**Three-pole busbar adapter with two DIN rails**

**Who and why**
- Panel builders mount a motor starter (protective switch above, contactor below) straight onto busbar systems, without drilling or bar wiring.
- 50,000 a year.

**Must fit**
- Three flat copper bars at 60 mm centres, 12, 15, 20, 25 or 30 mm wide, 5 or 10 mm thick.
- Devices for 35 mm rail, IEC 60715 TH 35-7.5. Rail centres adjustable from 90 to 115 mm, in steps of 1.5 mm or finer.
- Three wires, 1.5 to 6 mm², up to 3.9 mm across, to IEC 60999-1. A 6 mm² wire holds an 80 N pull. Wired from the front with a 3.5 mm blade; no retightening.

**Size and load**
- 45 mm wide, as the starters are; at most 220 mm long, 70 mm deep and 300 g.
- 50 N of device on each rail.

**Electrical**
- 32 A, 690 V AC, 50 Hz, 6 kV impulse: clearance 5.5 mm, creepage 10 mm.
- Loss at most 2.5 W at 32 A.
- Survives 5 kA for three cycles.

**Handling**
- Goes onto dead bars by hand, without tools.
- Comes off only with a screwdriver, pushed with at most 30 N, and with at most 12 mm of lift. A careless 100 N push does no harm.

**Environment**
- Indoor cabinet, -25 to +55 °C; IP20 from the front; self-extinguishing insulation.

**Maker**
- An electrical-fittings firm with its own toolroom, press shop, moulding, machining, spring forming, plating and assembly. Regular suppliers provide castings, profiles, turned parts, sheet metal, rubber and fasteners.

---

**1. What the ratings demand**

- *Fault.* 5 kA has a first peak of about 1.5 × 5 = 7.5 kA. I estimate that this pushes a point contact apart with 16 N. I aim for 35 to 50 N per pole.
- *Heat.* 2.5 W over three poles at 32 A allows 2.5 / (3 × 32²) = 0.81 mΩ per pole, contacts included.
- *Weight.* Each rail passes 50 N to the housing, and the hooks pass it to the bars' top edges.

**2. Three lanes and two latches in 45 mm**

The copper runs in three lanes at 10.5 mm pitch, with 1.5 mm ribs between them. With 2 mm side walls this leaves about 4 mm each side, enough for a 3.4 mm latch.

Each pole is one copper strip from bar to wire. At 6.5 × 1.5 mm it carries 32 / 9.75 = 3.3 A/mm². The three current paths total about 285 mm, or 0.51 mΩ. Six contacts at an assumed 0.2 mΩ add 1.2 mΩ, so the loss is 1.71 mΩ × 32² = 1.75 W. The alternative, a bar contact and a terminal joined by a wire, adds two joints per pole. That is another 1.2 W, or 3.0 W in all, which is over the limit.

The housing is a rear tray and a front cover, joined 23 mm behind the rails' face. A plain box of 45 × 200 × 24 mm with 2 mm walls weighs about 80 g in glass-filled polyamide, which leaves room for copper and rails within 300 g.

**3. Two bar thicknesses, one contact force**

One soft spring could cover both thicknesses. To stay between 35 and 50 N over 5 mm more travel, a linear spring must already be squeezed by 35 × 5 / 15 = 11.7 mm. The lane is only 9 mm deep.

So a reversible foot sits in each hook. Its pads leave a gap of 5 or 10 mm, and the contact always lifts by 1 mm. The strip bulges through a window in the tray and rocks on two ears near its terminal end. Behind it sits a stainless bow, 0.7 × 6.5 mm, with an estimated 42 N. Its feet bear 14.2 and 28.3 mm from the crown: 42 × 14.2 × 28.3 / 42.5 = 397 N·mm, or 750 MPa.

If the adapter is pressed 0.15 mm further, its back lands on the bar and the force rises to an estimated 45 N. At that rate, 20 N/mm, the 1 mm lift gives only 20 N. The bow must go in squeezed by another 1.1 mm; its free height isn't in the model yet. Three springs then push the cover with 135 N, or 19 N for each of seven snap arms if they share evenly.

**4. Five bar widths, one latch**

A clamp screw under the bar would suit any width, but needs a tool to fit. A spring latch with five steps does not. A wider bar holds the latch further forward, and the matching step stands under its lower edge. Each step lies on a circle about the pivot with 0.7 mm of play, so lifting the adapter cannot cam it out.

One latch would leave the far side free to rise. Two, 37 mm apart, turn as one on a keyed pin.

A screwdriver pushes a slide by 5.6 mm, 0.2 mm of it play, and swings the latches 21°. The deepest step then stands 1.8 mm in front of the bar's face. The return spring has 0.4 mm wire, 3.2 mm outside diameter and 12 active coils, or about 0.97 N/mm. It is squeezed by 2.7 mm at rest and 8.3 mm at the end, hence 2.6 to 8 N.

A careless 100 N push can end on the slide's stub, 1.64 mm across at its tip: 100 / 2.11 = 47 MPa. Plain PA6 yields at about 45 MPa when damp. So the slide is moulded in PA6-GF30 V0, like the latches, which bears about 90 MPa when damp, or 1.9 times the load. If the latch's toe lands first, its knob's neck sees 100 × 2.95 / 4.03 = 73 MPa, only 1.2 times below that. The neck must grow, or the stub must stop first.

**5. Rails in fine steps**

Holes at 1.25 mm pitch along the cover would run into each other, since each is 2.1 mm across. The cover's holes stand at 5 mm. The rail's four on each side are offset by 0, 1.25, 2.5 and 3.75 mm against that pitch, so one pair lines up at every 1.25 mm.

A steel rail would be exposed metal above live strips, and would need separate sliding feet. A moulded rail includes its hooks and leaves two small screws as the only metal on the front. Its legs stretch the hooks' span to 52 mm on one side and 39.5 mm on the other, against tipping. The second rail is the same piece turned round.

One 2.5 × 8 mm screw holds each rail: 50 N on 2.5 × 1.2 mm of plastic is 17 MPa.

**6. A terminal that follows the wire**

Strands settle and a screw clamp loosens, so I use a cage spring. A blade rides up its ramp, wedges under a sloping roof and leaves both hands free. The spring opens an estimated 4.0 mm under the copper. When the blade leaves, the window's sharp edge draws the wire up against three coined grooves.

**7. Making 50,000 a year**

- **Base, cover, cap, rails** (PA6-GF30 V0): injection moulded, with side slides. Thick places are cored. The hooks' throats are formed through the contact windows, and the rails' hooks through side windows.
- **Latches, feet, release** (PA6-GF30 V0), **pin** (PA6 V0): injection moulded. Feet, pin and release have lead-ins for assembly.
- **Conductors** (copper ETP): stamped, coined, bent at one thickness or more, tumbled and tinned.
- **Cage and contact springs** (301 stainless): stamped and formed. Cages are not tumbled, which would blunt the biting edge.
- **Latch spring** (spring steel): coiled, closed ends.
- **Bought:** two zinc-plated thread-forming screws.

**8. Putting it together**

1. Put the latch spring and release into the base, hook in the latches and press the pin through.
2. Hook a cage spring, held open, on each conductor; lay the conductors in their lanes.
3. Lay in the contact springs, push in the terminal cap and snap on the cover, which traps them.
4. Snap in the feet, all at one setting.
5. Slide both rails on from the bottom, legs facing, and drive one screw into each.
6. Test resistance, insulation and latching on gauge bars.

**9. Check against the brief**

| Target | Verdict |
|---|---|
| 45 wide, ≤ 220 long, ≤ 70 deep | Met: 45 × 200 × 63 mm |
| ≤ 300 g | Estimate 211 g; to be weighed |
| Bars 12 to 30 × 5 or 10 mm | Met: five steps, two foot settings |
| TH 35-7.5 rails | 35 mm over lips 0.9 to 1 mm thick, at least 7.5 mm deep; fit of devices to be tested |
| Centres 90 to 115 mm, steps ≤ 1.5 mm | Met: 78.75 to 130 mm, steps of 1.25 mm |
| 50 N per rail | Screw bearing 17 MPa; tipping and creep to be tested |
| Wire to 3.9 mm, 3.5 mm blade | Opening about 4.0 mm; to be tested |
| 80 N wire pull | To be tested |
| No retightening | Met: the spring follows the wire |
| Loss ≤ 2.5 W | 1.75 W with assumed contact resistance; to be tested |
| Clearance 5.5, creepage 10 mm; 6 kV | Shortest paths to be worked out; 6 kV to be tested |
| 5 kA, three cycles | Contact force over twice the blow-off estimate, once the bow is preloaded; heat, about 100 K in the strip and more in its tongue, to be worked out; to be tested |
| On by hand | Needs no tool once the feet suit the bars; the push past three contacts is to be tested |
| Off with ≤ 30 N | 8 N of spring plus friction; to be tested. Screwdriver only: the slide's tunnel, 4.3 mm wide, keeps fingers out |
| ≤ 12 mm lift | Met: 10.5 mm, as the feet end 10 mm below the bars' top edges |
| 100 N push | 47 MPa on the release's stub, up to 73 MPa on the latch's neck; both bear about 90 MPa when damp; neck or stop to be changed, then tested |
| IP20 from the front | Met: the wire mouth is 7.2 mm across, against a 12 mm finger |
| -25 to +55 °C | To be tested |
| Self-extinguishing | Met: V0 grades |

**Weak spots still open**

- Friction alone will not hold 80 N on a wire. The grip depends on the sharp edge and the grooves. Their hold must be worked out, and the grooves deepened if it falls short.
- The cage opens only about 0.1 mm more than the largest wire, close to the strip's elastic limit. The blade needs an estimated 60 to 100 N. The cage needs a larger loop, and a deeper chamber to hold it, before tooling.
- A fault peak near 12.5 kA would about cancel the contact force, and may mark the bar.
- Changing bar thickness means prising out three feet with a blade; the buyer has yet to be asked whether that is allowed. The upper rail comes off only after the lower one.

design.py (build123d, millimetres) builds the pieces and their assembly, and ends with product, the parts list, where each made piece names the folder of its shop programs. Its other words: bodies: what moves as one, the first standing still; joins: how the copies of a body hold; joints: a tree, each at 0 in the pose drawn; after: joints that move first; holds_by: the pair that keeps a setting, or hand, or load; stops: copies that meet at the end of a range; loops: pins that close a linkage; followers: pushed along until they touch; springs: their two ends; order: each copy with the way it comes from, and how far; show: about six seconds of the product at work; stands: false if it is held, hung or bolted down; mounted: what a wall, door or bench holds; comes_out: pulls right out; along: threaded on before the wire is fixed; bends: pressed aside as the other moves; limbs: a latch, tab or flap that bends as part of its piece; carries: the load of its use; yearly: how many are made in a year; spec: the ratings, loads, sizes and flows of such a product; tools: tool points with their payload.

FILE: design.py
"""Three-pole busbar adapter, 32 A, with two mounting rails and spring terminals. y runs from the rails' face to the busbars."""
from math import asin, cos, degrees, hypot, radians, sin, sqrt, tan

from build123d import *


# Housing
WIDTH, LENGTH, DEPTH = 45, 200, 63
WALL, RIB, DRAFT, PLAY, SNUG = 2, 1.5, 0.5, 0.2, 0.1
FACE, SHOULDER, SEAM, BACK = 10, 17.4, 23, 34  # depths of the strips, the shoulders, the joint and the rear edge
HALF, FLOOR = WIDTH / 2, BACK - WALL
INSIDE, CEILING, CHANNEL_Y = HALF - WALL, LENGTH - WALL, SHOULDER + WALL
HEAD_Z, SLOPE_Z, CORNER_X = 165, 172.5, 15.3  # the head's right corner belongs to the base
TROUGH_X, TROUGH_Y, TROUGH_TOP, TROUGH_END = 12.7, 21, 177, 170
TABS, TAB_L, TAB_Y, DIMPLE, SCORES = (31, 81), 11, 16, (-2, 78.5), (71.5, 126.3)
STRIP_X, STRIP_BACK, GROOVE_X, DETENT_Y, DETENT_D, DETENT_DEPTH, SLIDE_PLAY = 19, 15.3, 17.6, 12.2, 2.8, 0.5, 0.25
HOLE_X, HOLE_Z, HOLE_PITCH, HOLES, HOLE_D, HOLE_DEPTH = 15.5, 2.5, 5, 33, 2.1, 7.8
END_RIB_X, END_RIB_H, CHEEK_LOW, CHEEK_HIGH = 13, 3.5, 52.3, 54.7
NOTCHES, NOTCH_W = ((15.3, 25.7), (115.4, 29)), 3.5  # height and depth
SOCKETS, SOCKET_D, SOCKET_HOLE = ((28.4, 7.3), (28.4, 123.4)), 5, 2
SNAP_W, SNAP_T, SNAP_Y, SNAP_PLAY, BARB, HEAD_SNAP = 9, 1.2, 31.5, 0.15, 0.6, 187
SNAPS = [(side, z) for side in (-1, 1) for z in (28, 68, 105)] + [(-1, HEAD_SNAP)]
LANCE_Y, LANCE_LOW, LANCE_HIGH, SLIT = 21, 167.4, 171.3, 0.8

# Busbar face: 60 mm system, flat bars 12 to 30 wide and 5 or 10 thick
BAR_TOP, BAR_PITCH, BAR_FACE, BAR_WIDTHS, BAR_THICKNESSES = 166, 60, BACK + 0.15, (12, 15, 20, 25, 30), (5, 10)
POLE_PITCH = 10.5
POLES = [((k - 1) * POLE_PITCH, BAR_TOP - k * BAR_PITCH) for k in range(3)]  # lane, and top edge of its bar
HOOK_W, HOOK_RISE, HOOK_Y, CLAW_H, HEEL_Y, BARRIER_Y, SOLE_T = 8.4, 15, 61.5, 8, 58.5, 39.4, 2
CLAW_Y, SLOT_W, CATCH_H, FOOT_Y, FOOT_RAMP = 46, 4.5, 9.5, 51, 0.35
CONTACT_DROP, WINDOW_L, WINDOW_W, GUIDE_Z = 5.5, 17, 8.6, 12

# Terminals: IEC 60999-1, for 1.5 to 6 mm2 (up to 3.9 across) and a 3.5 mm blade
CAP_FRONT, CAP_PLATE, CAP_BOTTOM, CAP_BROW, BROW_Y = 1, 8, 179.3, 193.7, 3.2
MOUTH_Z, MOUTH_D, BLADE_W, TOWER_W = 185, 7.2, 4.9, 9.5
CAP_BACK, FLANGE, THROAT_Y, THROAT_Z, THROAT_D, SPOUT_Y, SPOUT_W = 13.6, 1.2, 16.5, 184, 5.1, 20.6, 8.6
BRIDGE_LOW, BRIDGE_HIGH, RELIEF_Y, RELIEF_Z, RELIEF_W = 186.7, 192.3, 4, 195.2, 4.4
CHAMBER_Y, CHAMBER_Z, ROOF_Y, ROOF_SLOPE, ATTIC_Y = 49.6, 182.2, 27.5, 12, 40

# Conductors and their springs
STRAP_W, STRAP_T, STRAP_R, CROWN_R, RAMP, LIFT, TAIL = 6.5, 1.5, 1.5, 4, 30, 1, 3
TERMINAL_Z, HEEL, TIP_L, CROWN_Y = 185.5, 19.6, 1.5, BAR_FACE + LIFT
TONGUE_W, TONGUE_END, EAR_W, EAR_Y, EDGE_R = 4.6, 24.3, 8.6, 25.5, 0.8
TEETH_Y, TEETH_W, TOOTH_L, TOOTH_DEPTH = (22.2, 23.2, 24.2), 2.4, 0.5, 0.15
LEDGE_Y, LEDGE_Z, LUG_L, LUG_R = 27, 179, 3, 0.4
CAGE_T, CAGE_W, CAGE_R, CAGE_Y, CAGE_WEB, CAGE_CORNER = 1, 8.4, 4, 21, 3.6, 0.5  # 45 to 55 N on a 6 mm2 wire
CAGE_LEG, CAGE_RAMP, CAGE_BACK, RAMP_ANGLE, BACK_ANGLE, DIP_ANGLE = 3.3, 4, 16.5, 55, 14.5, 30
CAGE_BITE = 0.12  # both jaws of a cage spring are drawn into the copper that they press
NOSE_W, NOSE_L = 2.4, 5.6
WINDOW_WIDTHS, WINDOW_RAMPS = (TONGUE_W + 2 * PLAY, NOSE_W + 2 * PLAY), (0.1, 1.6)  # how far each runs up the ramp: it opens 4 under the copper
LEAF_T, LEAF_R, LEAF_FOOT, LEAF_STEEP, LEAF_FLAT, LEAF_NOSE = 0.7, 2.8, 1.5, 40, 15, 4.5  # 42 N on the bar

# Latch and release
PIVOT_Y, PIVOT_Z, PIN_HEAD, STEP_TIPS, STEP_DEPTH, NOSE = 39.6, 177, 6.4, (37, 39.1, 41.4, 44.2, 47.7), 2, (48.5, 130)
LATCH_POCKET = ((37, 146), (33.5, 146), (37, 131), (46.5, 131.3))
TUNNEL_X, TUNNEL_W, TUNNEL_Z, TUNNEL_H, RELEASE_Y, RELEASE_T, RELEASE_H, BLADE_SLOT = 18.6, 4.3, 194, 8.5, 10.4, 3.4, 7.5, (1.7, 5.6)
LANE_X, LATCH_X, LATCH_T, SHANK_Y, SLOT_END, SWING = 16.4, 18.5, 3.4, 29.5, 128, 21
PIN_D, KEY_W, KEY_GRIP, SPLIT_L, HUB_D, ARM, KNOB_D, STEP_PLAY = 6, 3.6, 0.06, 11, 9.6, 14.7, 4, 0.7
GATE_FLAT = 0.5  # sinks the gate's stub under the rim of the pin's head
TUNNEL_END, TUNNEL_FLOOR, TUNNEL_OPEN, RELEASE_END = 54.5, 187.3, 190.5, 41.7
COIL_D, COIL_WIRE, COIL_TURNS, COIL_FREE, PEG_D, STUB_L = 3.2, 0.4, 12, 15.5, 2.2, 2
KNOB_Y, KNOB_Z = PIVOT_Y - ARM * sin(radians(SWING / 2)), PIVOT_Z + ARM * cos(radians(SWING / 2))
STROKE = 2 * (PIVOT_Y - KNOB_Y)

# Rails: DIN rail TH 35-7.5 to IEC 60715
RAIL_W, HAT_W, HAT_H, WEB_Y, RAIL_R = 35, 27, 7.5, 6, 0.8
LIP_T, LIP_DRAFT = 1, 0.25  # the lips are as thin as the standard's right up to the hat's walls
WEB_Z = 11.7  # the hat's walls are thinned to leave the standard's room inside
RAIL_AT, LEG_END, LEG_X = (130, 17.5), 39, 10.5
SKIRT_X, SKIRT_Y, HOOKS_X = STRIP_X + PLAY, SHOULDER - PLAY, GROOVE_X + PLAY
RAIL_HOLES = (5, -2.5, -21.25, -28.75)  # a vernier on the strips' pitch, for steps of 1.25
RAIL_WINDOWS = ((9.9, 15.6), (2.3, 8), (-16.6, -10.9), (-24.1, -18.4), (-36.8, -27.1))
RAIL_POCKETS = (((12.3, 10.3), (21, 10.3), (21, 1.5), (19.4, 1.5), (19.4, 7.8), (18.2, 9), (12.3, 9)),
                ((12.3, -6.4), (17.3, -6.4), (18.6, -8.1), (21, -8.6), (21, -10.3), (12.3, -10.3)))
BORE_D, SEAT_Y, CLEAR_D, MARK_D, TICK_PITCH, POINTER_Z, NICK_Z = 6.2, 8.8, 2.9, 17.8, 17.2, -3.7, 3.5
FINGER_T, FINGER_W, FINGER_Z, NUB_Z, NUB_X = 0.9, 1.6, RAIL_WINDOWS[-1][1], -35, STRIP_X - DETENT_DEPTH
SCREW_D, SCREW_L, SCREW_PITCH, SCREW_HEAD, SCREW_HEAD_H = 2.5, 8, 1.125, 4.8, 2.1
SCREW_AT = (RAIL_AT[0] + RAIL_HOLES[1], RAIL_AT[1] - RAIL_HOLES[0])

SIDES = (-1, 1)


def poly(*corners, radius=0):
    area = sum(a[0] * b[1] - a[1] * b[0] for a, b in zip(corners, corners[1:] + corners[:1]))
    with BuildSketch() as outline:
        Polygon(*(corners if area > 0 else corners[::-1]), align=None)
        if radius:
            fillet(outline.vertices(), radius)
    return outline.sketch


def rect(u0, u1, v0, v1, radius=0):
    return poly((u0, v0), (u1, v0), (u1, v1), (u0, v1), radius=radius)


def centred(u, v, wide, high):
    return rect(u - wide / 2, u + wide / 2, v - high / 2, v + high / 2)


def discs(d, *places):
    with BuildSketch() as outline:
        with Locations(*places):
            Circle(d / 2)
    return outline.sketch


def pad(axis, start, end, *sketches, taper=DRAFT, mode=Mode.ADD):
    """Extrudes sketches along x (drawn in y, z), y (in x, z) or z (in x, y). They narrow by the draft from start to end."""
    plane = {"x": Plane.YZ.offset(start), "y": Plane.XZ.offset(-start), "z": Plane.XY.offset(start)}[axis]
    solids = [extrude(sketch, abs(end - start), taper=taper, mode=Mode.PRIVATE) for sketch in sketches]
    add([plane * (solid.mirror(Plane.XY) if (end < start) != (axis == "y") else solid) for solid in solids], mode=mode)


def cut(axis, start, end, *sketches, taper=DRAFT):
    pad(axis, start, end, *sketches, taper=taper, mode=Mode.SUBTRACT)


def sloped_cut(x0, x1, y0, y1, level, z0, z1, radius=0):
    """A drafted pocket from y0 to y1, with one end at a level and the other sloping from z0 to z1."""
    with BuildPart() as room:
        pad("y", y0, y1, rect(x0, x1, level, z0))
        pad("x", x0, x1, poly((y0, level), (y0, z0), (y1, z1), (y1, level)), taper=0, mode=Mode.INTERSECT)
        if radius:
            fillet(room.faces().sort_by(Axis.Y)[-1].edges().sort_by(Axis.Z)[1:], radius)
    add(room.part, mode=Mode.SUBTRACT)


def bent_strip(start, heading, legs, thickness, width, mode=Mode.ADD):
    """A strip bent in the y-z plane. legs: (flat length, bend angle, inside radius) along its middle."""
    with BuildSketch() as profile:
        with BuildLine():
            at, way = Vector(start), Vector(1, 0).rotate(Axis.Z, heading)
            for flat, angle, radius in legs:
                at = Line(at, at + way * flat) @ 1
                if angle:
                    at, way = JernArc(at, way, radius + thickness / 2, angle) @ 1, way.rotate(Axis.Z, angle)
        trace(line_width=thickness)
    pad("x", -width / 2, width / 2, profile.sketch, taper=0, mode=mode)


def reach(heading, legs, thickness):
    """From the start of a bent strip to its end, in y and z."""
    at = Vector()
    for flat, angle, radius in legs:
        chord = (2 * radius + thickness) * sin(radians(abs(angle) / 2))
        at += Vector(flat, 0).rotate(Axis.Z, heading) + Vector(chord, 0).rotate(Axis.Z, heading + angle / 2)
        heading += angle
    return at.X, at.Y


def roof(y):
    """The height of the terminal chambers' roof. It falls to the rear, and so wedges the blade down on the spring."""
    return CEILING - (y - ROOF_Y) * tan(radians(ROOF_SLOPE))


def head_slopes(side):
    """The head's side wall slopes down to the shoulder, in two steps."""
    sloped_cut(side * INSIDE, side * WIDTH, FACE, SHOULDER, HEAD_Z - 1, SLOPE_Z, HEAD_Z)
    sloped_cut(side * STRIP_X, side * WIDTH, FACE, FACE + 2.5, HEAD_Z - 1, HEAD_Z + 2.5, HEAD_Z)


def head_core(side, inner, top):
    """The hollow behind a corner of the head. It keeps clear of the slopes."""
    edge = [(inner, HEAD_Z + RIB), (STRIP_X - 1, HEAD_Z + RIB), (STRIP_X + PLAY, SLOPE_Z - 3), (INSIDE - PLAY, SLOPE_Z + 3), (INSIDE - PLAY, top), (inner, top)]
    return poly(*[(side * x, z) for x, z in edge])


def throat(top):
    """The room in a hook for its bar and for the foot's sole."""
    low = top - CLAW_H
    return poly((BACK, top + 1.5 * SNUG), (CLAW_Y, top), (CLAW_Y, low + 1.5 * SNUG), (HEEL_Y, low), (HEEL_Y, low - 2 * SOLE_T), (BACK, low - 2 * SOLE_T))


# Outlines that the moulds share
TUNNEL = centred(TUNNEL_X, TUNNEL_Z, TUNNEL_W, TUNNEL_H)
CORNER = rect(CORNER_X - PLAY, WIDTH, HEAD_Z - PLAY, LENGTH + 1)
ROOF_ROOM = rect(-LANE_X - 2 * PLAY, HALF, CEILING - 1, LENGTH + 1)
LATCH_ROOM = rect(LANE_X, INSIDE - SNUG, HEAD_Z - PLAY, TUNNEL_FLOOR)
WINDOWS = [centred(x, top - CONTACT_DROP, WINDOW_W, WINDOW_L) for x, top in POLES]
CATCHES = [rect(s * (LANE_X + 1), s * (INSIDE + BARB), z - SNAP_W / 2 - PLAY, z + SNAP_W / 2 + PLAY) for s, z in SNAPS]
LANCE_ROOM = rect(FACE + WALL, LANCE_Y + SLIT, LANCE_LOW - SLIT, LANCE_HIGH + SLIT)
LANCE_SLIT = LANCE_ROOM - rect(FACE, LANCE_Y, LANCE_LOW, LANCE_HIGH)
LANCE_POCKET = rect(FACE + WALL + 1, LANCE_Y + SNUG, LANCE_LOW - PLAY, LANCE_HIGH + PLAY)
CAP_POCKET = poly((BROW_Y - 0.8, CAP_BROW + 1.3), (CAP_PLATE - 0.4, CAP_BROW + 1.3), (CAP_PLATE - 0.4, LENGTH - 1.3), (BROW_Y + 0.6, LENGTH - 1.3))
CAP_SLOTS = [centred(s * POLE_PITCH / 2, MOUTH_Z, RIB, WIDTH) for s in SIDES]
CAP_SLIT = rect(CAP_PLATE - 1.4, CAP_PLATE - 0.4, MOUTH_Z + 3, CAP_BROW - PLAY)
SIDE_WINDOWS = [rect(FACE - SNUG, STRIP_BACK + SNUG / 2, *window) for window in RAIL_WINDOWS]
HAT_GAPS = [poly((LIP_T - SNUG, s * (RAIL_W + 1) / 2), (LIP_T - SNUG, s * (HAT_W / 2 + PLAY)), (LIP_T + 0.3, s * (HAT_W / 2 - PLAY)),
                 (HAT_H + PLAY, s * (HAT_W / 2 - PLAY)), (HAT_H + PLAY, s * (RAIL_W + 1) / 2)) for s in SIDES]


def notches(z, wide):
    return [rect(s * (LANE_X + 0.5), s * WIDTH, z - wide / 2, z + wide / 2) for s in SIDES]


def make_base():
    ribs, lane = [k * POLE_PITCH for k in (-1.5, -0.5, 0.5, 1.5)], (POLE_PITCH - RIB) / 2
    leaf_start, *leaf = leaf_path()
    leaf_end = leaf_start[1] + reach(*leaf, LEAF_T)[1]
    peg_y = RELEASE_END + STUB_L + STROKE + PLAY
    with BuildPart() as base:
        # Tray, end walls with their ribs, and cheeks
        pad("y", SEAM, DEPTH, rect(-HALF, HALF, 0, LENGTH))
        cut("y", DEPTH, BACK, rect(-INSIDE - PLAY, INSIDE + PLAY, WALL - PLAY, CEILING + PLAY, 1))
        cut("x", -HALF, HALF, poly((BACK, END_RIB_H + PLAY), (DEPTH, END_RIB_H - SNUG), (DEPTH, LENGTH - END_RIB_H), (CHEEK_HIGH, LENGTH - END_RIB_H - SNUG),
                                   (CHEEK_LOW, BAR_TOP + 0.7), (BARRIER_Y, BAR_TOP + 0.5), (BARRIER_Y, BAR_TOP + SNUG), (BACK, BAR_TOP)), taper=0)
        cut("y", SEAM, FLOOR, poly((-INSIDE, WALL), (INSIDE, WALL), (INSIDE, HEAD_Z), (CORNER_X, HEAD_Z), (CORNER_X, CEILING), (-INSIDE, CEILING)))
        pad("y", BACK, DEPTH, *[rect(s * END_RIB_X - RIB / 2, s * END_RIB_X + RIB / 2, 1, END_RIB_H + PLAY) for s in SIDES])
        # Ribs between the lanes rise into partitions, which follow the trough's slope and give 10 mm of creepage
        pad("y", FLOOR, SEAM, *[centred(x, LENGTH / 2, RIB, LENGTH - WALL) for x in ribs])
        pad("y", SEAM, CAP_BACK + PLAY, *[rect(x - (RIB - PLAY) / 2, x + (RIB - PLAY) / 2, TROUGH_END + RIB, LENGTH - 1) for x in ribs[:3]],
            rect(SNUG - LANE_X - PLAY, LANE_X, CEILING, LENGTH))
        cut("x", -LANE_X - 1, POLE_PITCH, poly((SEAM, TROUGH_END + RIB), (FACE + WALL, TROUGH_TOP + RIB), (FACE + WALL, TROUGH_END)), taper=0)
        pad("y", CAP_BACK + PLAY, CAP_PLATE + PLAY, *[rect(x - RIB / 2 + PLAY, x + RIB / 2 - PLAY, CAP_BOTTOM + RIB, CEILING) for x in ribs[1:3]])
        # Terminal chambers under a sloping roof, beside the end of the release's tunnel
        pad("y", BACK, CHAMBER_Y + RIB, rect(-LANE_X, LANE_X, CHAMBER_Z - RIB, LENGTH - 1))
        pad("y", BACK, TUNNEL_END + RIB, rect(LANE_X - RIB, HALF - 1, TUNNEL_OPEN, LENGTH - 1))
        pad("x", ribs[0], ribs[3], poly((ROOF_Y, CEILING), (FLOOR, roof(FLOOR)), (FLOOR, CEILING)), taper=0)
        for x, _ in POLES:
            sloped_cut(x - lane, x + lane, FLOOR, CHAMBER_Y, CHAMBER_Z, roof(FLOOR), roof(CHAMBER_Y))
        sloped_cut(WALL - LANE_X, LANE_X - WALL, CHAMBER_Y + RIB, ATTIC_Y, CEILING, roof(CHAMBER_Y + RIB) + SNAP_T, roof(ATTIC_Y) + SNAP_T)
        # Ledges between each conductor's ears and lugs, guides, a rest and a stop for each leaf's lower foot, and the contacts' windows
        edges = [(x + s * (STRAP_W / 2 + PLAY), x + s * POLE_PITCH / 2, top - CONTACT_DROP) for x, top in POLES for s in SIDES]
        feet = [(x, top - CONTACT_DROP + leaf_end - SLIT) for x, top in POLES]
        pad("y", FLOOR, LEDGE_Y, *[rect(a, b, LEDGE_Z, CHAMBER_Z) for a, b, _ in edges])
        pad("y", FLOOR, SEAM + PLAY, *[rect(a, b, z + k * GUIDE_Z, z + k * GUIDE_Z + RIB) for a, b, z in edges for k in (-2, -1, 1)],
            *[centred(x, z - SNAP_T / 2, POLE_PITCH, SNAP_T) for x, z in feet])
        pad("y", FLOOR, SEAM + LEAF_T + PLAY, *[rect(x - SNAP_T / 2, x + SNAP_T / 2, z - SLIT, z + SLIT + LEAF_FOOT) for x, z in feet])
        cut("y", FLOOR, BACK, *WINDOWS, taper=0)
        # Hooks, cored from behind with a slot and a catch for the foot; barriers between the bars
        pad("y", BACK, HOOK_Y, *[rect(x - HOOK_W / 2, x + HOOK_W / 2, top - CLAW_H - SOLE_T, top + HOOK_RISE) for x, top in POLES])
        for x, top in POLES:
            catch = top - CLAW_H + CATCH_H
            cut("x", x - WINDOW_W / 2, x + WINDOW_W / 2, throat(top), taper=0)
            cut("y", HOOK_Y, BACK + RIB, rect(x - SLOT_W / 2 - BARB, x + SLOT_W / 2 + BARB, catch - SNAP_PLAY, top + HOOK_RISE - RIB))
            cut("y", HOOK_Y, CLAW_Y + WALL, rect(x - SLOT_W / 2, x + SLOT_W / 2, top - 2 * CLAW_H, catch + 1))
        pad("y", BACK, BARRIER_Y, *[rect(SNUG - HALF, HALF - SNUG, top + HOOK_RISE - RIB, top + HOOK_RISE) for _, top in POLES[1:]])
        # Corner of the head, with the release's tunnel
        pad("y", SEAM, FACE, rect(CORNER_X, HALF, HEAD_Z, LENGTH))
        head_slopes(1)
        cut("y", FACE, TUNNEL_END, TUNNEL)
        cut("y", FLOOR, SEAM, LATCH_ROOM)
        cut("y", SEAM, FACE + WALL, head_core(1, LANE_X + SNUG, TUNNEL_FLOOR - SNUG))
        # Spring peg with a lead-in, which stops the release after its stroke and the knob's play in its notch
        pad("y", TUNNEL_END, peg_y + 1, discs(PEG_D, (TUNNEL_X, TUNNEL_Z)), taper=0)
        pad("y", peg_y + 1, peg_y, discs(PEG_D, (TUNNEL_X, TUNNEL_Z)), taper=15)
        # A lance in the corner's inner wall holds the right side of the cover's head down on a post
        cut("x", POLE_PITCH, LANE_X + 0.5, LANCE_SLIT, taper=0)
        pad("z", LANCE_LOW, LANCE_HIGH, poly((CORNER_X + PLAY, LANCE_Y - 6), (CORNER_X - BARB, LANCE_Y - 0.5), (CORNER_X - BARB, LANCE_Y), (CORNER_X + PLAY, LANCE_Y)), taper=0)
        pad("y", FLOOR, SEAM, rect(CORNER_X - BARB - PLAY, ribs[3], LANCE_LOW - PLAY, LANCE_HIGH + PLAY))
        # A slot and a bearing for each latch
        for s in SIDES:
            pad("y", BACK, PIVOT_Y + PIN_D, rect(s * (LANE_X - WALL), s * LANE_X, PIVOT_Z - PIN_D, CHAMBER_Z - 1))
            cut("y", BACK, FLOOR, rect(s * LANE_X, s * (INSIDE - SNUG), SLOT_END, TUNNEL_FLOOR), taper=0)
            cut("x", s * HALF, s * (INSIDE - 1), discs(PIN_HEAD + PLAY, (PIVOT_Y, PIVOT_Z)), taper=0)
        cut("x", -LANE_X, LANE_X, discs(PIN_D + PLAY, (PIVOT_Y, PIVOT_Z)), taper=0)
        # Catches for the cover's snap arms
        cut("y", BACK, SNAP_Y, *CATCHES, taper=0)
        cut("y", CHEEK_HIGH, BACK, centred(-INSIDE, HEAD_SNAP, 2 * (BARB + PLAY), SNAP_W + 1))
        # Notches and sockets for side extensions
        for z, y in NOTCHES:
            cut("y", BACK, y, *notches(z, NOTCH_W))
            cut("y", BACK, FLOOR, *notches(z, 2 * NOTCH_W), taper=0)
        for s in SIDES:
            cut("x", s * HALF, s * (HALF - 0.9), discs(SOCKET_D, *SOCKETS), taper=0)
            cut("x", s * HALF, s * (INSIDE - PLAY), discs(SOCKET_HOLE, *SOCKETS), taper=0)
    return base.part


def make_cover():
    holes = [(s * HOLE_X, HOLE_Z + k * HOLE_PITCH) for s in SIDES for k in range(HOLES)]
    wall_x, arm_x, groove_y = TROUGH_X + WALL, INSIDE - SNUG, STRIP_BACK - SLIDE_PLAY
    groove = poly((groove_y - RIB, -1), (SHOULDER, -1), (SHOULDER, HEAD_Z), (groove_y, HEAD_Z), (groove_y, WALL))
    with BuildPart() as cover:
        pad("y", SEAM, FACE, rect(-HALF, HALF, 0, LENGTH))
        cut("y", FACE, SEAM, CORNER)
        head_slopes(-1)
        # Hollow head, whose window's edges hold the terminal cap's flange; cored strips, the top leaf's seat and the lance's pocket
        sloped_cut(-wall_x - 1, HALF, SEAM, FACE + WALL, CEILING, TROUGH_END + 1, TROUGH_TOP + 1)
        cut("y", SEAM, CHANNEL_Y, rect(-INSIDE, -wall_x, WALL, CEILING), rect(wall_x, INSIDE, WALL, HEAD_Z - WALL))
        cut("y", CHANNEL_Y, FACE + WALL, head_core(-1, wall_x + SNUG, CEILING - SNUG))
        cut("y", FACE, FACE + WALL, rect(-CORNER_X, HALF, CAP_BOTTOM - PLAY, LENGTH + 1), taper=0)
        cut("y", SEAM, FACE + WALL, ROOF_ROOM)
        pad("y", FACE + WALL, SEAM, *[rect(POLES[0][0] + s, POLES[0][0] + s * (1 + RIB), TROUGH_END, TROUGH_TOP) for s in SIDES])
        cut("x", CORNER_X, CORNER_X - 1, LANCE_POCKET, taper=0)
        # Snap arms
        pad("y", FACE + WALL, SEAM, *[rect(s * (arm_x - SNAP_T - PLAY), s * (INSIDE + 1), z - SNAP_W / 2 - PLAY, z + SNAP_W / 2 + PLAY) for s, z in SNAPS])
        pad("y", SEAM, BACK - PLAY, *[centred(s * (arm_x - SNAP_T / 2), z, SNAP_T, SNAP_W) for s, z in SNAPS])
        for s, z in SNAPS:
            pad("z", z - SNAP_W / 2 + PLAY, z + SNAP_W / 2 - PLAY, barb(s, arm_x, SNAP_Y + SNAP_PLAY, BACK - PLAY), taper=0)
        # Trough
        sloped_cut(-TROUGH_X, TROUGH_X, FACE, TROUGH_Y, -1, TROUGH_TOP, TROUGH_END, radius=1)
        cut("y", TROUGH_Y, TROUGH_Y + 0.6, discs(2.4, DIMPLE), taper=30)
        pad("y", TROUGH_Y, TAB_Y, *[centred(-TROUGH_X, z, 2 * RIB, TAB_L) for z in TABS])
        # Strips, grooved for the rails' hooks, with a lead-in; two scores cross each shoulder
        for s in SIDES:
            cut("x", s * HALF, s * STRIP_X, rect(0, SHOULDER, -1, HEAD_Z))
            cut("x", s * HALF, s * GROOVE_X, groove, *[centred(SHOULDER, z, 0.6, 0.6) for z in SCORES])
        # Screw holes and the dimples between them; the left dimples serve the rail that is turned round, and lie level with the holes
        cut("y", FACE, FACE + HOLE_DEPTH, discs(HOLE_D, *holes))
        cut("y", FACE, FACE + 0.6, discs(HOLE_D + 1, *holes), taper=45)
        for s, first in zip(SIDES, (HOLE_Z, HOLE_PITCH)):
            cut("x", s * STRIP_X, s * (STRIP_X - DETENT_DEPTH), discs(DETENT_D, *[(DETENT_Y, first + k * HOLE_PITCH) for k in range(HOLES - 1)]), taper=45)
    return cover.part


def barb(side, x, root, tip, ramp=0):
    """A barb on the face of a snap arm at x, with its lead-in. With a ramp it lets go again."""
    edge = ((x - BARB, root - ramp), (x + BARB, root + ramp), (x + BARB, root + ramp + 0.5), (x - PLAY, tip), (x - BARB, tip))
    return poly(*[(side * u, v) for u, v in edge])


def make_cap():
    half, top, lanes = CORNER_X - PLAY, LENGTH - SNUG, [x for x, _ in POLES]
    with BuildSketch() as towers:
        with Locations(*[(x, MOUTH_Z) for x in lanes]):
            Circle(TOWER_W / 2)
            Rectangle(TOWER_W, top - SNUG - MOUTH_Z, align=(Align.CENTER, Align.MIN))
    with BuildPart() as cap:
        # Plate, with a flange that lies behind the cover's front, below and on the left
        pad("y", CAP_BACK, CAP_PLATE, rect(-half, half, CAP_BOTTOM, top))
        pad("y", CAP_BACK, FACE + WALL + SNUG, rect(-half - FLANGE, half, CAP_BOTTOM - FLANGE, top))
        # Three towers on a web, with a sloping brow
        pad("y", CAP_PLATE, CAP_FRONT, towers.sketch)
        pad("y", CAP_PLATE, CAP_PLATE - RIB, rect(-POLE_PITCH, POLE_PITCH, MOUTH_Z, top - PLAY), taper=0)
        cut("x", -HALF, HALF, poly((CAP_FRONT, CAP_BROW), (BROW_Y, LENGTH), (CAP_FRONT, LENGTH)), taper=0)
        # Spouts reach under the chambers' roof, so that a pull on a wire cannot tip the cap
        pad("y", CAP_BACK, SPOUT_Y, *[rect(x - SPOUT_W / 2, x + SPOUT_W / 2, CAP_BOTTOM + 1, CEILING - SNUG) for x in lanes])
        for x in lanes:
            # Keyhole: a wire funnel whose floor stays level, and a blade slot
            for y, z, d in ((CAP_FRONT, MOUTH_Z, MOUTH_D), (THROAT_Y, THROAT_Z, THROAT_D)):
                with BuildSketch(Plane.XZ.offset(-y)), Locations((x, z)):
                    Circle(d / 2)
            loft(mode=Mode.SUBTRACT)
            cut("y", CAP_FRONT, CAP_PLATE, rect(x - BLADE_W / 2, x + BLADE_W / 2, MOUTH_Z, CAP_BROW - SNUG))
            # The slot's floor leads the blade up to the spring's ramp, and its roof lets the tip rise; room for the copper's tip
            sloped_cut(x - BLADE_W / 2, x + BLADE_W / 2, CAP_FRONT, SPOUT_Y, CAP_BROW - SNUG, BRIDGE_LOW, BRIDGE_HIGH)
            sloped_cut(x - RELIEF_W / 2, x + RELIEF_W / 2, CAP_BACK, RELIEF_Y, CAP_BROW - 1, RELIEF_Z, CAP_BROW - PLAY)
            cut("y", SPOUT_Y, CAP_BACK, rect(x - RELIEF_W / 2 - SNUG / 2, x + RELIEF_W / 2 + SNUG / 2, CAP_BROW - 1, LENGTH), taper=0.25)
            cut("y", CAP_BACK, CAP_PLATE + 1, rect(x - RELIEF_W / 2, x + RELIEF_W / 2, RELIEF_Z + SNAP_T, top - SNAP_T))
            cut("y", SPOUT_Y, THROAT_Y, centred(x, TERMINAL_Z - PLAY, THROAT_D + PLAY, 2 * (TERMINAL_Z - THROAT_Z) + THROAT_D - PLAY))
        # Slots for the base's partitions, and the cored brow
        cut("y", CAP_BACK, CAP_PLATE, *CAP_SLOTS)
        for s in SIDES:
            cut("x", s * CORNER_X, 0, CAP_POCKET)
            cut("x", s * CORNER_X, s * (half - 1), CAP_SLIT, taper=0)
    return cap.part


def make_rail():
    """The hat's middle is at z = 0, and the legs point down."""
    edge, hat = RAIL_W / 2, HAT_W / 2
    holes = [(s * HOLE_X, z) for s in SIDES for z in RAIL_HOLES]
    wall = [(0, WEB_Z + 0.3), (0.3, WEB_Z), (WEB_Y - 0.5, WEB_Z - SNUG), (WEB_Y, WEB_Z - 0.6)]
    inner, root = SKIRT_X - SNUG / 2, FINGER_Z + PLAY
    finger = [(inner, root), (inner, NUB_Z + 1), (NUB_X, NUB_Z + 0.3), (NUB_X, NUB_Z - 0.3), (inner, NUB_Z - 1), (inner + FINGER_T, NUB_Z - 1), (inner + FINGER_T, root)]
    with BuildPart() as rail:
        # Saddle with two legs
        pad("y", HAT_H, SKIRT_Y, poly((-HALF, edge), (-HALF, -LEG_END), (-LEG_X, -LEG_END), (-LEG_X, -hat), (LEG_X, -hat), (LEG_X, -LEG_END), (HALF, -LEG_END), (HALF, edge), radius=RAIL_R))
        cut("y", SKIRT_Y, FACE, centred(0, 0, 2 * SKIRT_X + SNUG, LENGTH))
        cut("y", FACE, WEB_Y + 2.5, rect(-LEG_X, LEG_X, WALL - hat, edge - WALL), taper=0)
        # Hat, with its round mark and three ticks
        pad("y", 0, HAT_H, rect(-HALF, HALF, -edge, edge, RAIL_R), taper=0)
        cut("x", -HALF, HALF, poly(*[(y, s * z) for s in SIDES for y, z in wall[::s]]), taper=0)
        cut("y", WEB_Y, WEB_Y + 0.3, discs(MARK_D, (0, 0)), taper=0)
        cut("y", 0, 0.2, *[centred(k * TICK_PITCH, hat + 0.8, 0.5, 3) for k in (-1, 0, 1)], taper=0)
        # Screw seats and the pockets round them
        cut("y", WEB_Y, SEAT_Y, discs(BORE_D, *holes), taper=1)
        cut("y", SEAT_Y, FACE, discs(CLEAR_D, *holes), taper=0)
        cut("y", WEB_Y, SEAT_Y, *[poly(*[(s * x, z) for x, z in pocket]) for s in SIDES for pocket in RAIL_POCKETS], taper=0)
        # Hooks behind the side windows reach into the strips' grooves
        pad("y", STRIP_BACK, SKIRT_Y, *[rect(s * HOOKS_X, s * INSIDE, z0 + SNUG, z1 - SNUG) for s, windows in zip(SIDES, (RAIL_WINDOWS, RAIL_WINDOWS[:-1])) for z0, z1 in windows], taper=0)
        # Gaps behind the hat's lips, side windows, and the pointer between two nicks
        for s in SIDES:
            cut("x", s * HALF, 0, *HAT_GAPS, taper=LIP_DRAFT)
            cut("x", s * HALF, s * HOOKS_X, *SIDE_WINDOWS)
            cut("x", s * HALF, s * (HALF - 2), centred(FACE - 0.4, POINTER_Z, 1.2, 3.4), *[centred(SKIRT_Y, POINTER_Z + k * NICK_Z, 2.2, 1) for k in SIDES], taper=0)
            cut("x", s * HALF, s * (HALF - 0.3), rect(FACE + 1, SKIRT_Y, POINTER_Z - 0.25, POINTER_Z + 0.25), taper=0)
        # In place of the last hook, a sprung finger clicks into the strip's dimples, and presses with 1 N between them
        pad("y", DETENT_Y - FINGER_W / 2, DETENT_Y + FINGER_W / 2, poly(*finger), taper=0)
    return rail.part


def key(d, wide):
    """The latch pin's section: round, with two flats."""
    return discs(d, (0, 0)) & centred(0, 0, wide, 2 * d)


def make_latch():
    """One step for each bar width. Each lies on a circle about the pivot, so that the bar cannot cam it out.
    A second latch on the left keeps the adapter square on the bar."""
    steps = []
    for width, tip in zip(BAR_WIDTHS, STEP_TIPS):
        radius = hypot(PIVOT_Y - BAR_FACE, PIVOT_Z - BAR_TOP + width) + STEP_PLAY
        steps += [(y, PIVOT_Z - sqrt(radius**2 - (y - PIVOT_Y) ** 2)) for y in (tip - STEP_DEPTH, tip)]
    # The toe meets the cover at full swing, and the shoulder meets the base at rest
    toe = Vector(CHANNEL_Y - PIVOT_Y, NOSE[1] + 3 - PIVOT_Z).rotate(Axis.Z, SWING) + Vector(PIVOT_Y, PIVOT_Z)
    shoulder, neck = TUNNEL_FLOOR + 1.2, KNOB_D / 3
    with BuildPart() as latch:
        with BuildSketch() as profile:
            add(poly((KNOB_Y - neck, KNOB_Z), (KNOB_Y - neck, shoulder), (BACK, shoulder), (BACK, PIVOT_Z), (SHANK_Y, BAR_TOP + 3), (SHANK_Y, BAR_TOP - BAR_WIDTHS[0]),
                     (toe.X, toe.Y), NOSE, *steps[::-1], (BAR_FACE - PLAY, BAR_TOP + 1), (PIVOT_Y, PIVOT_Z - HUB_D / 3), (PIVOT_Y + HUB_D / 3, PIVOT_Z + HUB_D / 3),
                     (KNOB_Y + neck, shoulder), (KNOB_Y + neck, KNOB_Z)))
            with Locations((KNOB_Y, KNOB_Z)):
                Circle(KNOB_D / 2)
            with Locations((PIVOT_Y, PIVOT_Z)):
                Circle(HUB_D / 2)
            add(key(PIN_D - KEY_GRIP, KEY_W - KEY_GRIP).moved(Pos(PIVOT_Y, PIVOT_Z)), mode=Mode.SUBTRACT)
        pad("x", -LATCH_T / 2, LATCH_T / 2, profile.sketch, taper=0)
        for s in SIDES:
            cut("x", s * LATCH_T / 2, s * LATCH_T / 4, poly(*LATCH_POCKET), taper=0)
    return latch.part


def make_release():
    """Pushed in with a screwdriver, it swings the latch by the knob in its notch."""
    front, rear, low = KNOB_Y - KNOB_D / 2 - PLAY, KNOB_Y + KNOB_D / 2, -RELEASE_H / 2
    with BuildPart() as release:
        pad("x", -RELEASE_T / 2, RELEASE_T / 2, rect(RELEASE_Y, RELEASE_END, -RELEASE_H / 2, RELEASE_H / 2), taper=0)
        cut("y", RELEASE_Y, RELEASE_Y + 4, centred(0, 0, *BLADE_SLOT), taper=1)
        # Notch and spring peg, both with a lead-in, and cored sides
        cut("x", -RELEASE_T, RELEASE_T, poly((front - 1, low - 0.4), (front, low + 0.6), (front, PLAY), (rear, PLAY), (rear, low + 0.6), (rear + 1, low - 0.4)), taper=0)
        pad("y", RELEASE_END, RELEASE_END + STUB_L, discs(PEG_D, (0, 0)), taper=8)
        for s in SIDES:
            cut("x", s * RELEASE_T / 2, s * RELEASE_T / 4, rect(RELEASE_Y + 6, KNOB_Y - KNOB_D, -RELEASE_H / 4, RELEASE_H / 4), taper=0)
    return release.part


def make_pin():
    """The latches' pivot, whose flats make them swing as one."""
    tip, catch = PLAY - HALF, -LATCH_X - LATCH_T / 2 - SNUG
    with BuildPart() as pin:
        pad("x", LATCH_X + LATCH_T / 2, HALF - PLAY, discs(PIN_HEAD, (0, 0)) & centred(GATE_FLAT, 0, PIN_HEAD, 2 * PIN_HEAD), taper=0)
        # The split end has a lead-in. It springs through both latches and snaps behind the left one
        pad("x", catch, INSIDE, key(PIN_D, KEY_W), taper=0)
        pad("x", catch, tip, centred(0, 0, KEY_W + 4 * PLAY, KEY_W), taper=18)
        cut("x", tip, tip + SPLIT_L, centred(0, 0, RIB, PIN_HEAD), taper=0)
    return pin.part


def make_foot():
    """Its thick pad bears on 5 mm bars; turned round, its thin pad bears on 10 mm bars."""
    thick, thin = (FOOT_Y - BAR_FACE - t for t in BAR_THICKNESSES)
    inner, half = FOOT_Y - CLAW_Y, SLOT_W / 2 - SLIDE_PLAY
    wide, tip = inner - WALL - PLAY, CATCH_H + 2.5
    with BuildPart() as foot:
        pad("z", 0, -SOLE_T, centred(0, 0, HOOK_W - 2 * PLAY, 2 * thin), rect(-half, half, -thick, 0), taper=0)
        # Pads with lead-ins for the bar, and two snap fingers that let go at about 60 N, by a blade in the sole's notch
        pad("z", 0, CLAW_H - PLAY, rect(-half, half, -thick, -inner), rect(-half, half, inner, thin))
        cut("z", CLAW_H, 0, rect(SNAP_T - half, half - SNAP_T, RIB - thick, -inner - RIB))
        cut("x", -HOOK_W, HOOK_W, *[poly((y, 0), (y - s, -SOLE_T), (y, -SOLE_T)) for s, y in zip(SIDES, (-thick, thin))], taper=0)
        pad("z", 0, tip, *[rect(s * (half - SNAP_T), s * half, -wide, wide) for s in SIDES])
        pad("y", PLAY - wide, wide - PLAY, *[barb(s, half + SNUG, CATCH_H, tip, FOOT_RAMP) for s in SIDES], taper=0)
        cut("z", 0, -SLIT, *[rect(s * SLOT_W / 2, s * HOOK_W, -WALL, WALL) for s in SIDES], taper=0)
    return foot.part


def conductor_path(top):
    """From the turned-up tip that leads the wire in, back to the floor, down the lane, and out over the contact's crown."""
    radii, ramp = STRAP_R + CROWN_R + STRAP_T, radians(RAMP)
    slope = (CROWN_Y - FLOOR - radii * (1 - cos(ramp))) / sin(ramp)
    run = TERMINAL_Z - STRAP_R - (top - CONTACT_DROP) - radii * sin(ramp) - slope * cos(ramp)
    legs = [(TIP_L, RAMP, STRAP_R), (FLOOR - STRAP_T - STRAP_R - HEEL, -90, STRAP_R), (run, RAMP, STRAP_R), (slope, -2 * RAMP, CROWN_R), (slope, RAMP, STRAP_R), (TAIL, 0, 0)]
    y, z = reach(-RAMP, legs[:1], STRAP_T)
    return (HEEL - y, TERMINAL_Z + STRAP_T / 2 - z), -RAMP, legs


NECK = (LEDGE_Z - PLAY, CHAMBER_Z + SNUG)  # between a conductor's lugs and its ears


def make_conductor(top):
    tongue = [(TONGUE_W / 2, 0), (TONGUE_W / 2, TONGUE_END), (EAR_W - TONGUE_W / 2, 2 * EAR_Y - TONGUE_END), (EAR_W - TONGUE_W / 2, 0)]
    with BuildPart() as conductor:
        bent_strip(*conductor_path(top), STRAP_T, EAR_W)
        # Ears and lugs stay wide and straddle the base's ledges
        cut("y", LEDGE_Y, CROWN_Y, *[rect(s * STRAP_W / 2, s * EAR_W, *span, LUG_R) for s in SIDES for span in (NECK, (0, NECK[0] - LUG_L))], taper=0)
        # The tongue passes through the cage spring's window; coined grooves under it grip the wire
        cut("z", TERMINAL_Z, LENGTH, *[poly(*[(s * x, y) for x, y in tongue], radius=EDGE_R) for s in SIDES], taper=0)
        cut("z", TERMINAL_Z, TERMINAL_Z + TOOTH_DEPTH, *[centred(0, y, TEETH_W, TOOTH_L) for y in TEETH_Y], taper=0)
    return conductor.part


def cage_path():
    """Up the leg with the window, over the ramp and the back that the blade presses, round the loop, and forward on the copper."""
    start = (CAGE_Y + CAGE_T / 2, -CAGE_WEB)
    legs = [(CAGE_WEB + CAGE_LEG, RAMP_ANGLE - 90, CAGE_R), (CAGE_RAMP, -RAMP_ANGLE - BACK_ANGLE, CAGE_R), (CAGE_BACK, BACK_ANGLE - 180 - DIP_ANGLE, CAGE_R)]
    low = start[1] + reach(90, [*legs, (0, DIP_ANGLE, CAGE_R)], CAGE_T)[1]
    legs.append(((STRAP_T + CAGE_T / 2 - CAGE_BITE - low) / sin(radians(DIP_ANGLE)), DIP_ANGLE, CAGE_R))
    return start, 90, [*legs, (start[0] + reach(90, legs, CAGE_T)[0] - HEEL, 0, 0)]


def make_cage():
    """A blade rides up its ramp, presses its back down and opens the window under the copper, whose underside is z = 0.
    Let go, it pulls the wire up against the copper, and the window's sharp edge bites like a barb."""
    start, heading, legs = cage_path()
    with BuildPart() as cage:
        bent_strip(start, heading, [*legs[:-1], (legs[-1][0] - NOSE_L, 0, 0)], CAGE_T, CAGE_W)
        # The window's top is too narrow for the blade, and stops on the nose
        for wide, ramp in zip(WINDOW_WIDTHS, WINDOW_RAMPS):
            bent_strip((start[0], CAGE_BITE), heading, [(CAGE_LEG - CAGE_BITE, legs[0][1], CAGE_R - SNUG), (ramp, 0, 0)], CAGE_T + PLAY, wide, Mode.SUBTRACT)
        # The nose reaches through the window, so that both legs pinch copper and wire in one line
        pad("y", HEEL, HEEL + NOSE_L, centred(0, STRAP_T + CAGE_T / 2 - CAGE_BITE, NOSE_W, CAGE_T), taper=0)
    return cage.part


def leaf_path():
    """A bow from the cover's back into the contact's crown. Its lower leg is long, to keep it soft."""
    high, steep, flat = CROWN_Y - STRAP_T - SEAM - LEAF_T, radians(LEAF_STEEP), radians(LEAF_FLAT)
    radii = 2 * LEAF_R + LEAF_T
    short = (high - radii * (1 - cos(steep))) / sin(steep)
    long = (short - LEAF_NOSE) * sin(steep) / sin(flat)
    legs = [(LEAF_FOOT, LEAF_STEEP, LEAF_R), (short, -2 * LEAF_STEEP, LEAF_R), (LEAF_NOSE, LEAF_STEEP - LEAF_FLAT, LEAF_R), (long, LEAF_FLAT, LEAF_R), (LEAF_FOOT, 0, 0)]
    return (LEAF_T / 2, LEAF_FOOT + radii * sin(steep) + short * cos(steep)), -90, legs


def make_leaf():
    with BuildPart() as leaf:
        bent_strip(*leaf_path(), LEAF_T, STRAP_W)
    return leaf.part


def make_coil():
    with BuildPart() as coil:
        with BuildSketch():
            Circle(COIL_D / 2)
            Circle(COIL_D / 2 - COIL_WIRE, mode=Mode.SUBTRACT)
        extrude(amount=TUNNEL_END - RELEASE_END)
    return coil.part


def make_screw():
    point = 2 - SCREW_L
    with BuildPart() as screw:
        pad("z", 0, SCREW_HEAD_H, discs(SCREW_HEAD, (0, 0)), taper=0)
        fillet(screw.edges().sort_by(Axis.Z)[-1], 0.9)
        pad("z", 0, point, discs(SCREW_D, (0, 0)), taper=0)
        pad("z", point, -SCREW_L, discs(SCREW_D, (0, 0)), taper=26)
        cut("z", SCREW_HEAD_H, 0.7, centred(0, 0, 0.7, 2.8), centred(0, 0, 2.8, 0.7), taper=8)
    return screw.part

if __name__ == "__main__":
    rail, screw, latch, foot, cage, leaf = make_rail(), make_screw(), make_latch(), make_foot(), make_cage(), make_leaf()
    conductors = [Location((x, 0, 0)) * make_conductor(top) for x, top in POLES]
    assembly = Compound(children=[
        Location() * make_base(),  # Base-1
        Location() * make_cover(),  # Cover-1
        Location() * make_cap(),  # Terminal cap-1
        Location((0, 0, RAIL_AT[0])) * rail,  # Rail-1
        Location((0, 0, RAIL_AT[1]), (0, 180, 0)) * rail,  # Rail-2
        *[Location((HOLE_X, SEAT_Y, z), (90, 0, 0)) * screw for z in SCREW_AT],  # Rail screw
        *[Location((x, 0, 0)) * latch for x in (LATCH_X, -LATCH_X)],  # Latch
        Location((0, PIVOT_Y, PIVOT_Z)) * make_pin(),  # Latch pin-1
        Location((TUNNEL_X, 0, TUNNEL_Z)) * make_release(),  # Release-1
        Location((TUNNEL_X, TUNNEL_END, TUNNEL_Z), (90, 0, 0)) * make_coil(),  # Latch spring-1
        *[Location((x, FOOT_Y, top - CLAW_H)) * foot for x, top in POLES],  # Foot
        conductors[0],  # Conductor L1-1
        conductors[1],  # Conductor L2-1
        conductors[2],  # Conductor L3-1
        *[Location((x, 0, TERMINAL_Z)) * cage for x, _ in POLES],  # Cage spring
        *[Location((x, SEAM, top - CONTACT_DROP)) * leaf for x, top in POLES],  # Contact spring
    ])

GREY = {"material": "PA6-GF30 V0", "finish": "#d3d5d4 plastic"}
DARK = {"material": "PA6 V0", "finish": "#4b4a50 plastic"}
STRIP = {"material": "stainless spring steel 301", "finish": "stainless steel", "flexible": True}
PHASES, RAILS = (1, 2, 3), (1, 2)
SCREW_OUT = 360 * 16
EAR = (FLOOR, CHAMBER_Z)  # each conductor rocks on its ears when a bar lifts its contact
ROCK = [degrees(asin((CROWN_Y - BACK) / (EAR[1] - top + CONTACT_DROP))) for _, top in POLES]
RAIL_GAP = RAIL_AT[0] - RAIL_AT[1] - 2 * LEG_END
RAIL_RISE = HEAD_Z - RAIL_AT[0] - RAIL_W / 2

product = {
    "name": "Busbar adapter, 32 A, with two rails",
    "yearly": 50000,
    "pieces": {
        "Base": {"folder": "base", **GREY},
        "Cover": {"folder": "cover", **GREY},
        "Terminal cap": {"folder": "terminal_cap", **GREY},
        "Rail": {"folder": "rail", "material": "PA6-GF30 V0", "finish": "#463c3d plastic"},
        "Rail screw": {"bought": f"TAPPING {SCREW_D}x{SCREW_L}", "finish": "zinc steel"},
        "Latch": {"folder": "latch", **DARK, "material": "PA6-GF30 V0"},
        "Latch pin": {"folder": "latch_pin", **DARK},
        "Release": {"folder": "release", **DARK, "material": "PA6-GF30 V0"},
        "Latch spring": {"folder": "latch_spring", "material": "spring steel", "finish": "steel"},
        "Foot": {"folder": "foot", **DARK, "material": "PA6-GF30 V0"},
        **{f"Conductor L{n}": {"folder": f"conductor_l{n}", "material": "copper ETP", "finish": "tin"} for n in PHASES},
        "Cage spring": {"folder": "cage_spring", **STRIP},
        "Contact spring": {"folder": "contact_spring", **STRIP},
    },
    "bodies": {"housing": ["Base-1"], "latch": ["Latch-1", "Latch-2", "Latch pin-1"], "release": ["Release-1"],
               **{f"rail {n}": [f"Rail-{n}"] for n in RAILS}, **{f"screw {n}": [f"Rail screw-{n}"] for n in RAILS},
               **{f"pole {n}": [f"Conductor L{n}-1", f"Cage spring-{n}"] for n in PHASES}},
    "joins": [["Cover-1", "Base-1", "snap"], ["Latch pin-1", "Latch-1", "press"], ["Latch pin-1", "Latch-2", "snap"], *[[f"Foot-{n}", "Base-1", "snap"] for n in PHASES],
              *[[f"Cage spring-{n}", f"Conductor L{n}-1", "clamp"] for n in PHASES]],
    # Two settings have no joint. A blade springs each cage open; each foot is pulled out and turned round for 10 mm bars
    "joints": [
        {"name": "release", "type": "slide", "on": "housing", "moves": "release", "at": [TUNNEL_X, FACE, TUNNEL_Z], "axis": [0, 1, 0], "range": [0, STROKE]},
        {"name": "latch", "type": "hinge", "on": "housing", "moves": "latch", "at": [LATCH_X, PIVOT_Y, PIVOT_Z], "axis": [-1, 0, 0], "range": [0, SWING]},
        # A rail is kept by its screw's shank, in shear, and without it by its finger. With rail 2 off, rail 1 runs on and off the bottom end too
        {"name": "rail 1", "type": "slide", "on": "housing", "moves": "rail 1", "at": [0, FACE, RAIL_AT[0]], "axis": [0, 0, 1], "range": [-RAIL_GAP, RAIL_RISE],
         "after": {"screw 1": SCREW_OUT}, "holds_by": ["Rail-1", "Cover-1"]},
        {"name": "rail 2", "type": "slide", "on": "housing", "moves": "rail 2", "at": [0, FACE, RAIL_AT[1]], "axis": [0, 0, 1], "range": [-RAIL_AT[1] - LEG_END, RAIL_GAP],
         "after": {"screw 2": SCREW_OUT}, "holds_by": ["Rail-2", "Cover-1"], "comes_out": True},
        *[{"name": f"screw {n}", "type": "screw", "on": "housing", "moves": f"screw {n}", "at": [HOLE_X, SEAT_Y, z], "axis": [0, -1, 0], "pitch": SCREW_PITCH,
           "range": [0, SCREW_OUT], "comes_out": True} for n, z in zip(RAILS, SCREW_AT)],
        *[{"name": f"contact {n}", "type": "hinge", "on": "housing", "moves": f"pole {n}", "at": [x, *EAR], "axis": [-1, 0, 0], "range": [0, ROCK[n - 1]], "holds_by": "load"}
          for n, (x, _) in zip(PHASES, POLES)],
    ],
    "loops": [{"between": ["release", "latch"], "type": "slot", "along": [0, 0, 1], "at": [LATCH_X, KNOB_Y, KNOB_Z], "axis": [1, 0, 0]}],
    "stops": [{"joint": "latch", "at": 0, "between": ["Latch-1", "Base-1"]}, {"joint": "latch", "at": SWING, "between": ["Latch-1", "Cover-1"]},
              {"joint": "release", "at": STROKE, "between": ["Release-1", "Base-1"]},
              {"joint": "rail 1", "at": RAIL_RISE, "between": ["Rail-1", "Cover-1"]}, {"joint": "rail 1", "at": -RAIL_GAP, "between": ["Rail-1", "Rail-2"]},
              {"joint": "rail 2", "at": RAIL_GAP, "between": ["Rail-2", "Rail-1"]}],
    "limbs": [{"name": f"click {n}", "of": f"Rail-{n}", "box": [[HOOKS_X, DETENT_Y - 1, NUB_Z - 1.2], [INSIDE, DETENT_Y + 1, FINGER_Z - SNUG]],
               "at": [s * (SKIRT_X + FINGER_T / 2), DETENT_Y, z + s * (FINGER_Z - SNUG)], "axis": [0, -1, 0], "range": [0, 5]} for n, s, z in zip(RAILS, (1, -1), RAIL_AT)],
    "followers": [{"joint": f"click {n}", "between": [f"click {n}", "Cover-1"], "toward": -1} for n in RAILS],
    "bends": [[f"Contact spring-{n}", f"Conductor L{n}-1"] for n in PHASES],
    "springs": [{"copy": "Latch spring-1", "from": ["housing", [TUNNEL_X, TUNNEL_END, TUNNEL_Z]], "to": ["release", [TUNNEL_X, RELEASE_END, TUNNEL_Z]]}],
    "order": [
        {"put": ["Base-1"]},
        {"put": ["Latch spring-1"], "from": [0, -1, 0], "travel": 60},
        {"put": ["Release-1"], "from": [0, -1, 0], "travel": 50},
        {"put": ["Latch-1", "Latch-2"], "path": [[0, 0, -4.5], [0, 40, 0]]},
        {"put": ["Latch pin-1"], "from": [1, 0, 0], "travel": 50},
        # Each cage spring is held open while it goes on
        *[step for n in PHASES for step in (
            {"group": f"terminal {n}", "steps": [{"put": [f"Conductor L{n}-1"]}, {"put": [f"Cage spring-{n}"], "from": [0, -1, 0], "travel": 25}]},
            {"put": [f"@terminal {n}"], "from": [0, -1, 0], "travel": 45})],
        {"put": [f"Contact spring-{n}" for n in PHASES], "from": [0, -1, 0], "travel": 20},
        {"put": ["Terminal cap-1"], "from": [0, -1, 0], "travel": 20},
        {"put": ["Cover-1"], "from": [0, -1, 0], "travel": 40},
        {"put": [f"Foot-{n}" for n in PHASES], "path": [[0, 0, -14], [0, 30, 0]]},
        {"put": ["Rail-1"], "from": [0, 0, -1], "travel": 150},
        {"put": ["Rail-2"], "from": [0, 0, -1], "travel": 60},
        {"put": [f"Rail screw-{n}" for n in RAILS], "from": [0, -1, 0], "travel": 20},
    ],
    "show": [{"move": {"release": STROKE, **{f"contact {n}": ROCK[n - 1] for n in PHASES}}, "seconds": 1},
             {"move": {"release": 0, **{f"contact {n}": 0 for n in PHASES}}, "seconds": 0.6},
             {"move": {"screw 1": SCREW_OUT, "screw 2": SCREW_OUT}, "seconds": 1.2}, {"move": {"rail 1": 3 * HOLE_PITCH, "rail 2": 6 * HOLE_PITCH}, "seconds": 1.2},
             {"move": {"rail 1": 0, "rail 2": 0}, "seconds": 1}, {"move": {"screw 1": 0, "screw 2": 0}, "seconds": 1}],
    "carries": [{"on": [f"Rail-{n}"], "newtons": 50} for n in RAILS],
    "stands": False,
    "mounted": ["Base-1"],  # it hangs on the busbars by hooks, feet and contacts; the bars are not drawn
    "spec": {"size": [WIDTH, DEPTH, LENGTH], "volts": 690, "amps": 32, "hz": 50, "ka": 5, "bil_kv": 6, "watts_lost": 2.5, "ip": 20, "grams": 211,
             "mates": [[f"Rail-{n}", "DIN rail", [0, 0, z], [0, -1, 0]] for n, z in zip(RAILS, RAIL_AT)] + [["Base-1", "busbars 12 to 30 x 5 or 10 at 60"], ["Terminal cap-1", "wire 6 mm2"]],
             "work": [{"drive": "release", "by": "hand", "out": "latch", "travel": SWING}],
             "loads": [{"on": "Foot-3", "newtons": 50, "way": [0, 1, 0], "at": [POLES[2][0], BAR_FACE + BAR_THICKNESSES[0], POLES[2][1] - CONTACT_DROP]},
                       {"on": "Terminal cap-1", "newtons": 80, "way": [0, -1, 0]}, {"joint": "release", "newtons": 100}],
             # It is lifted by 10.5 and then drawn forward
             "swap": {"pull": [0, 0, 1], "grip": "Base-1", "release": "release", "live": False, "tools": True}},
}
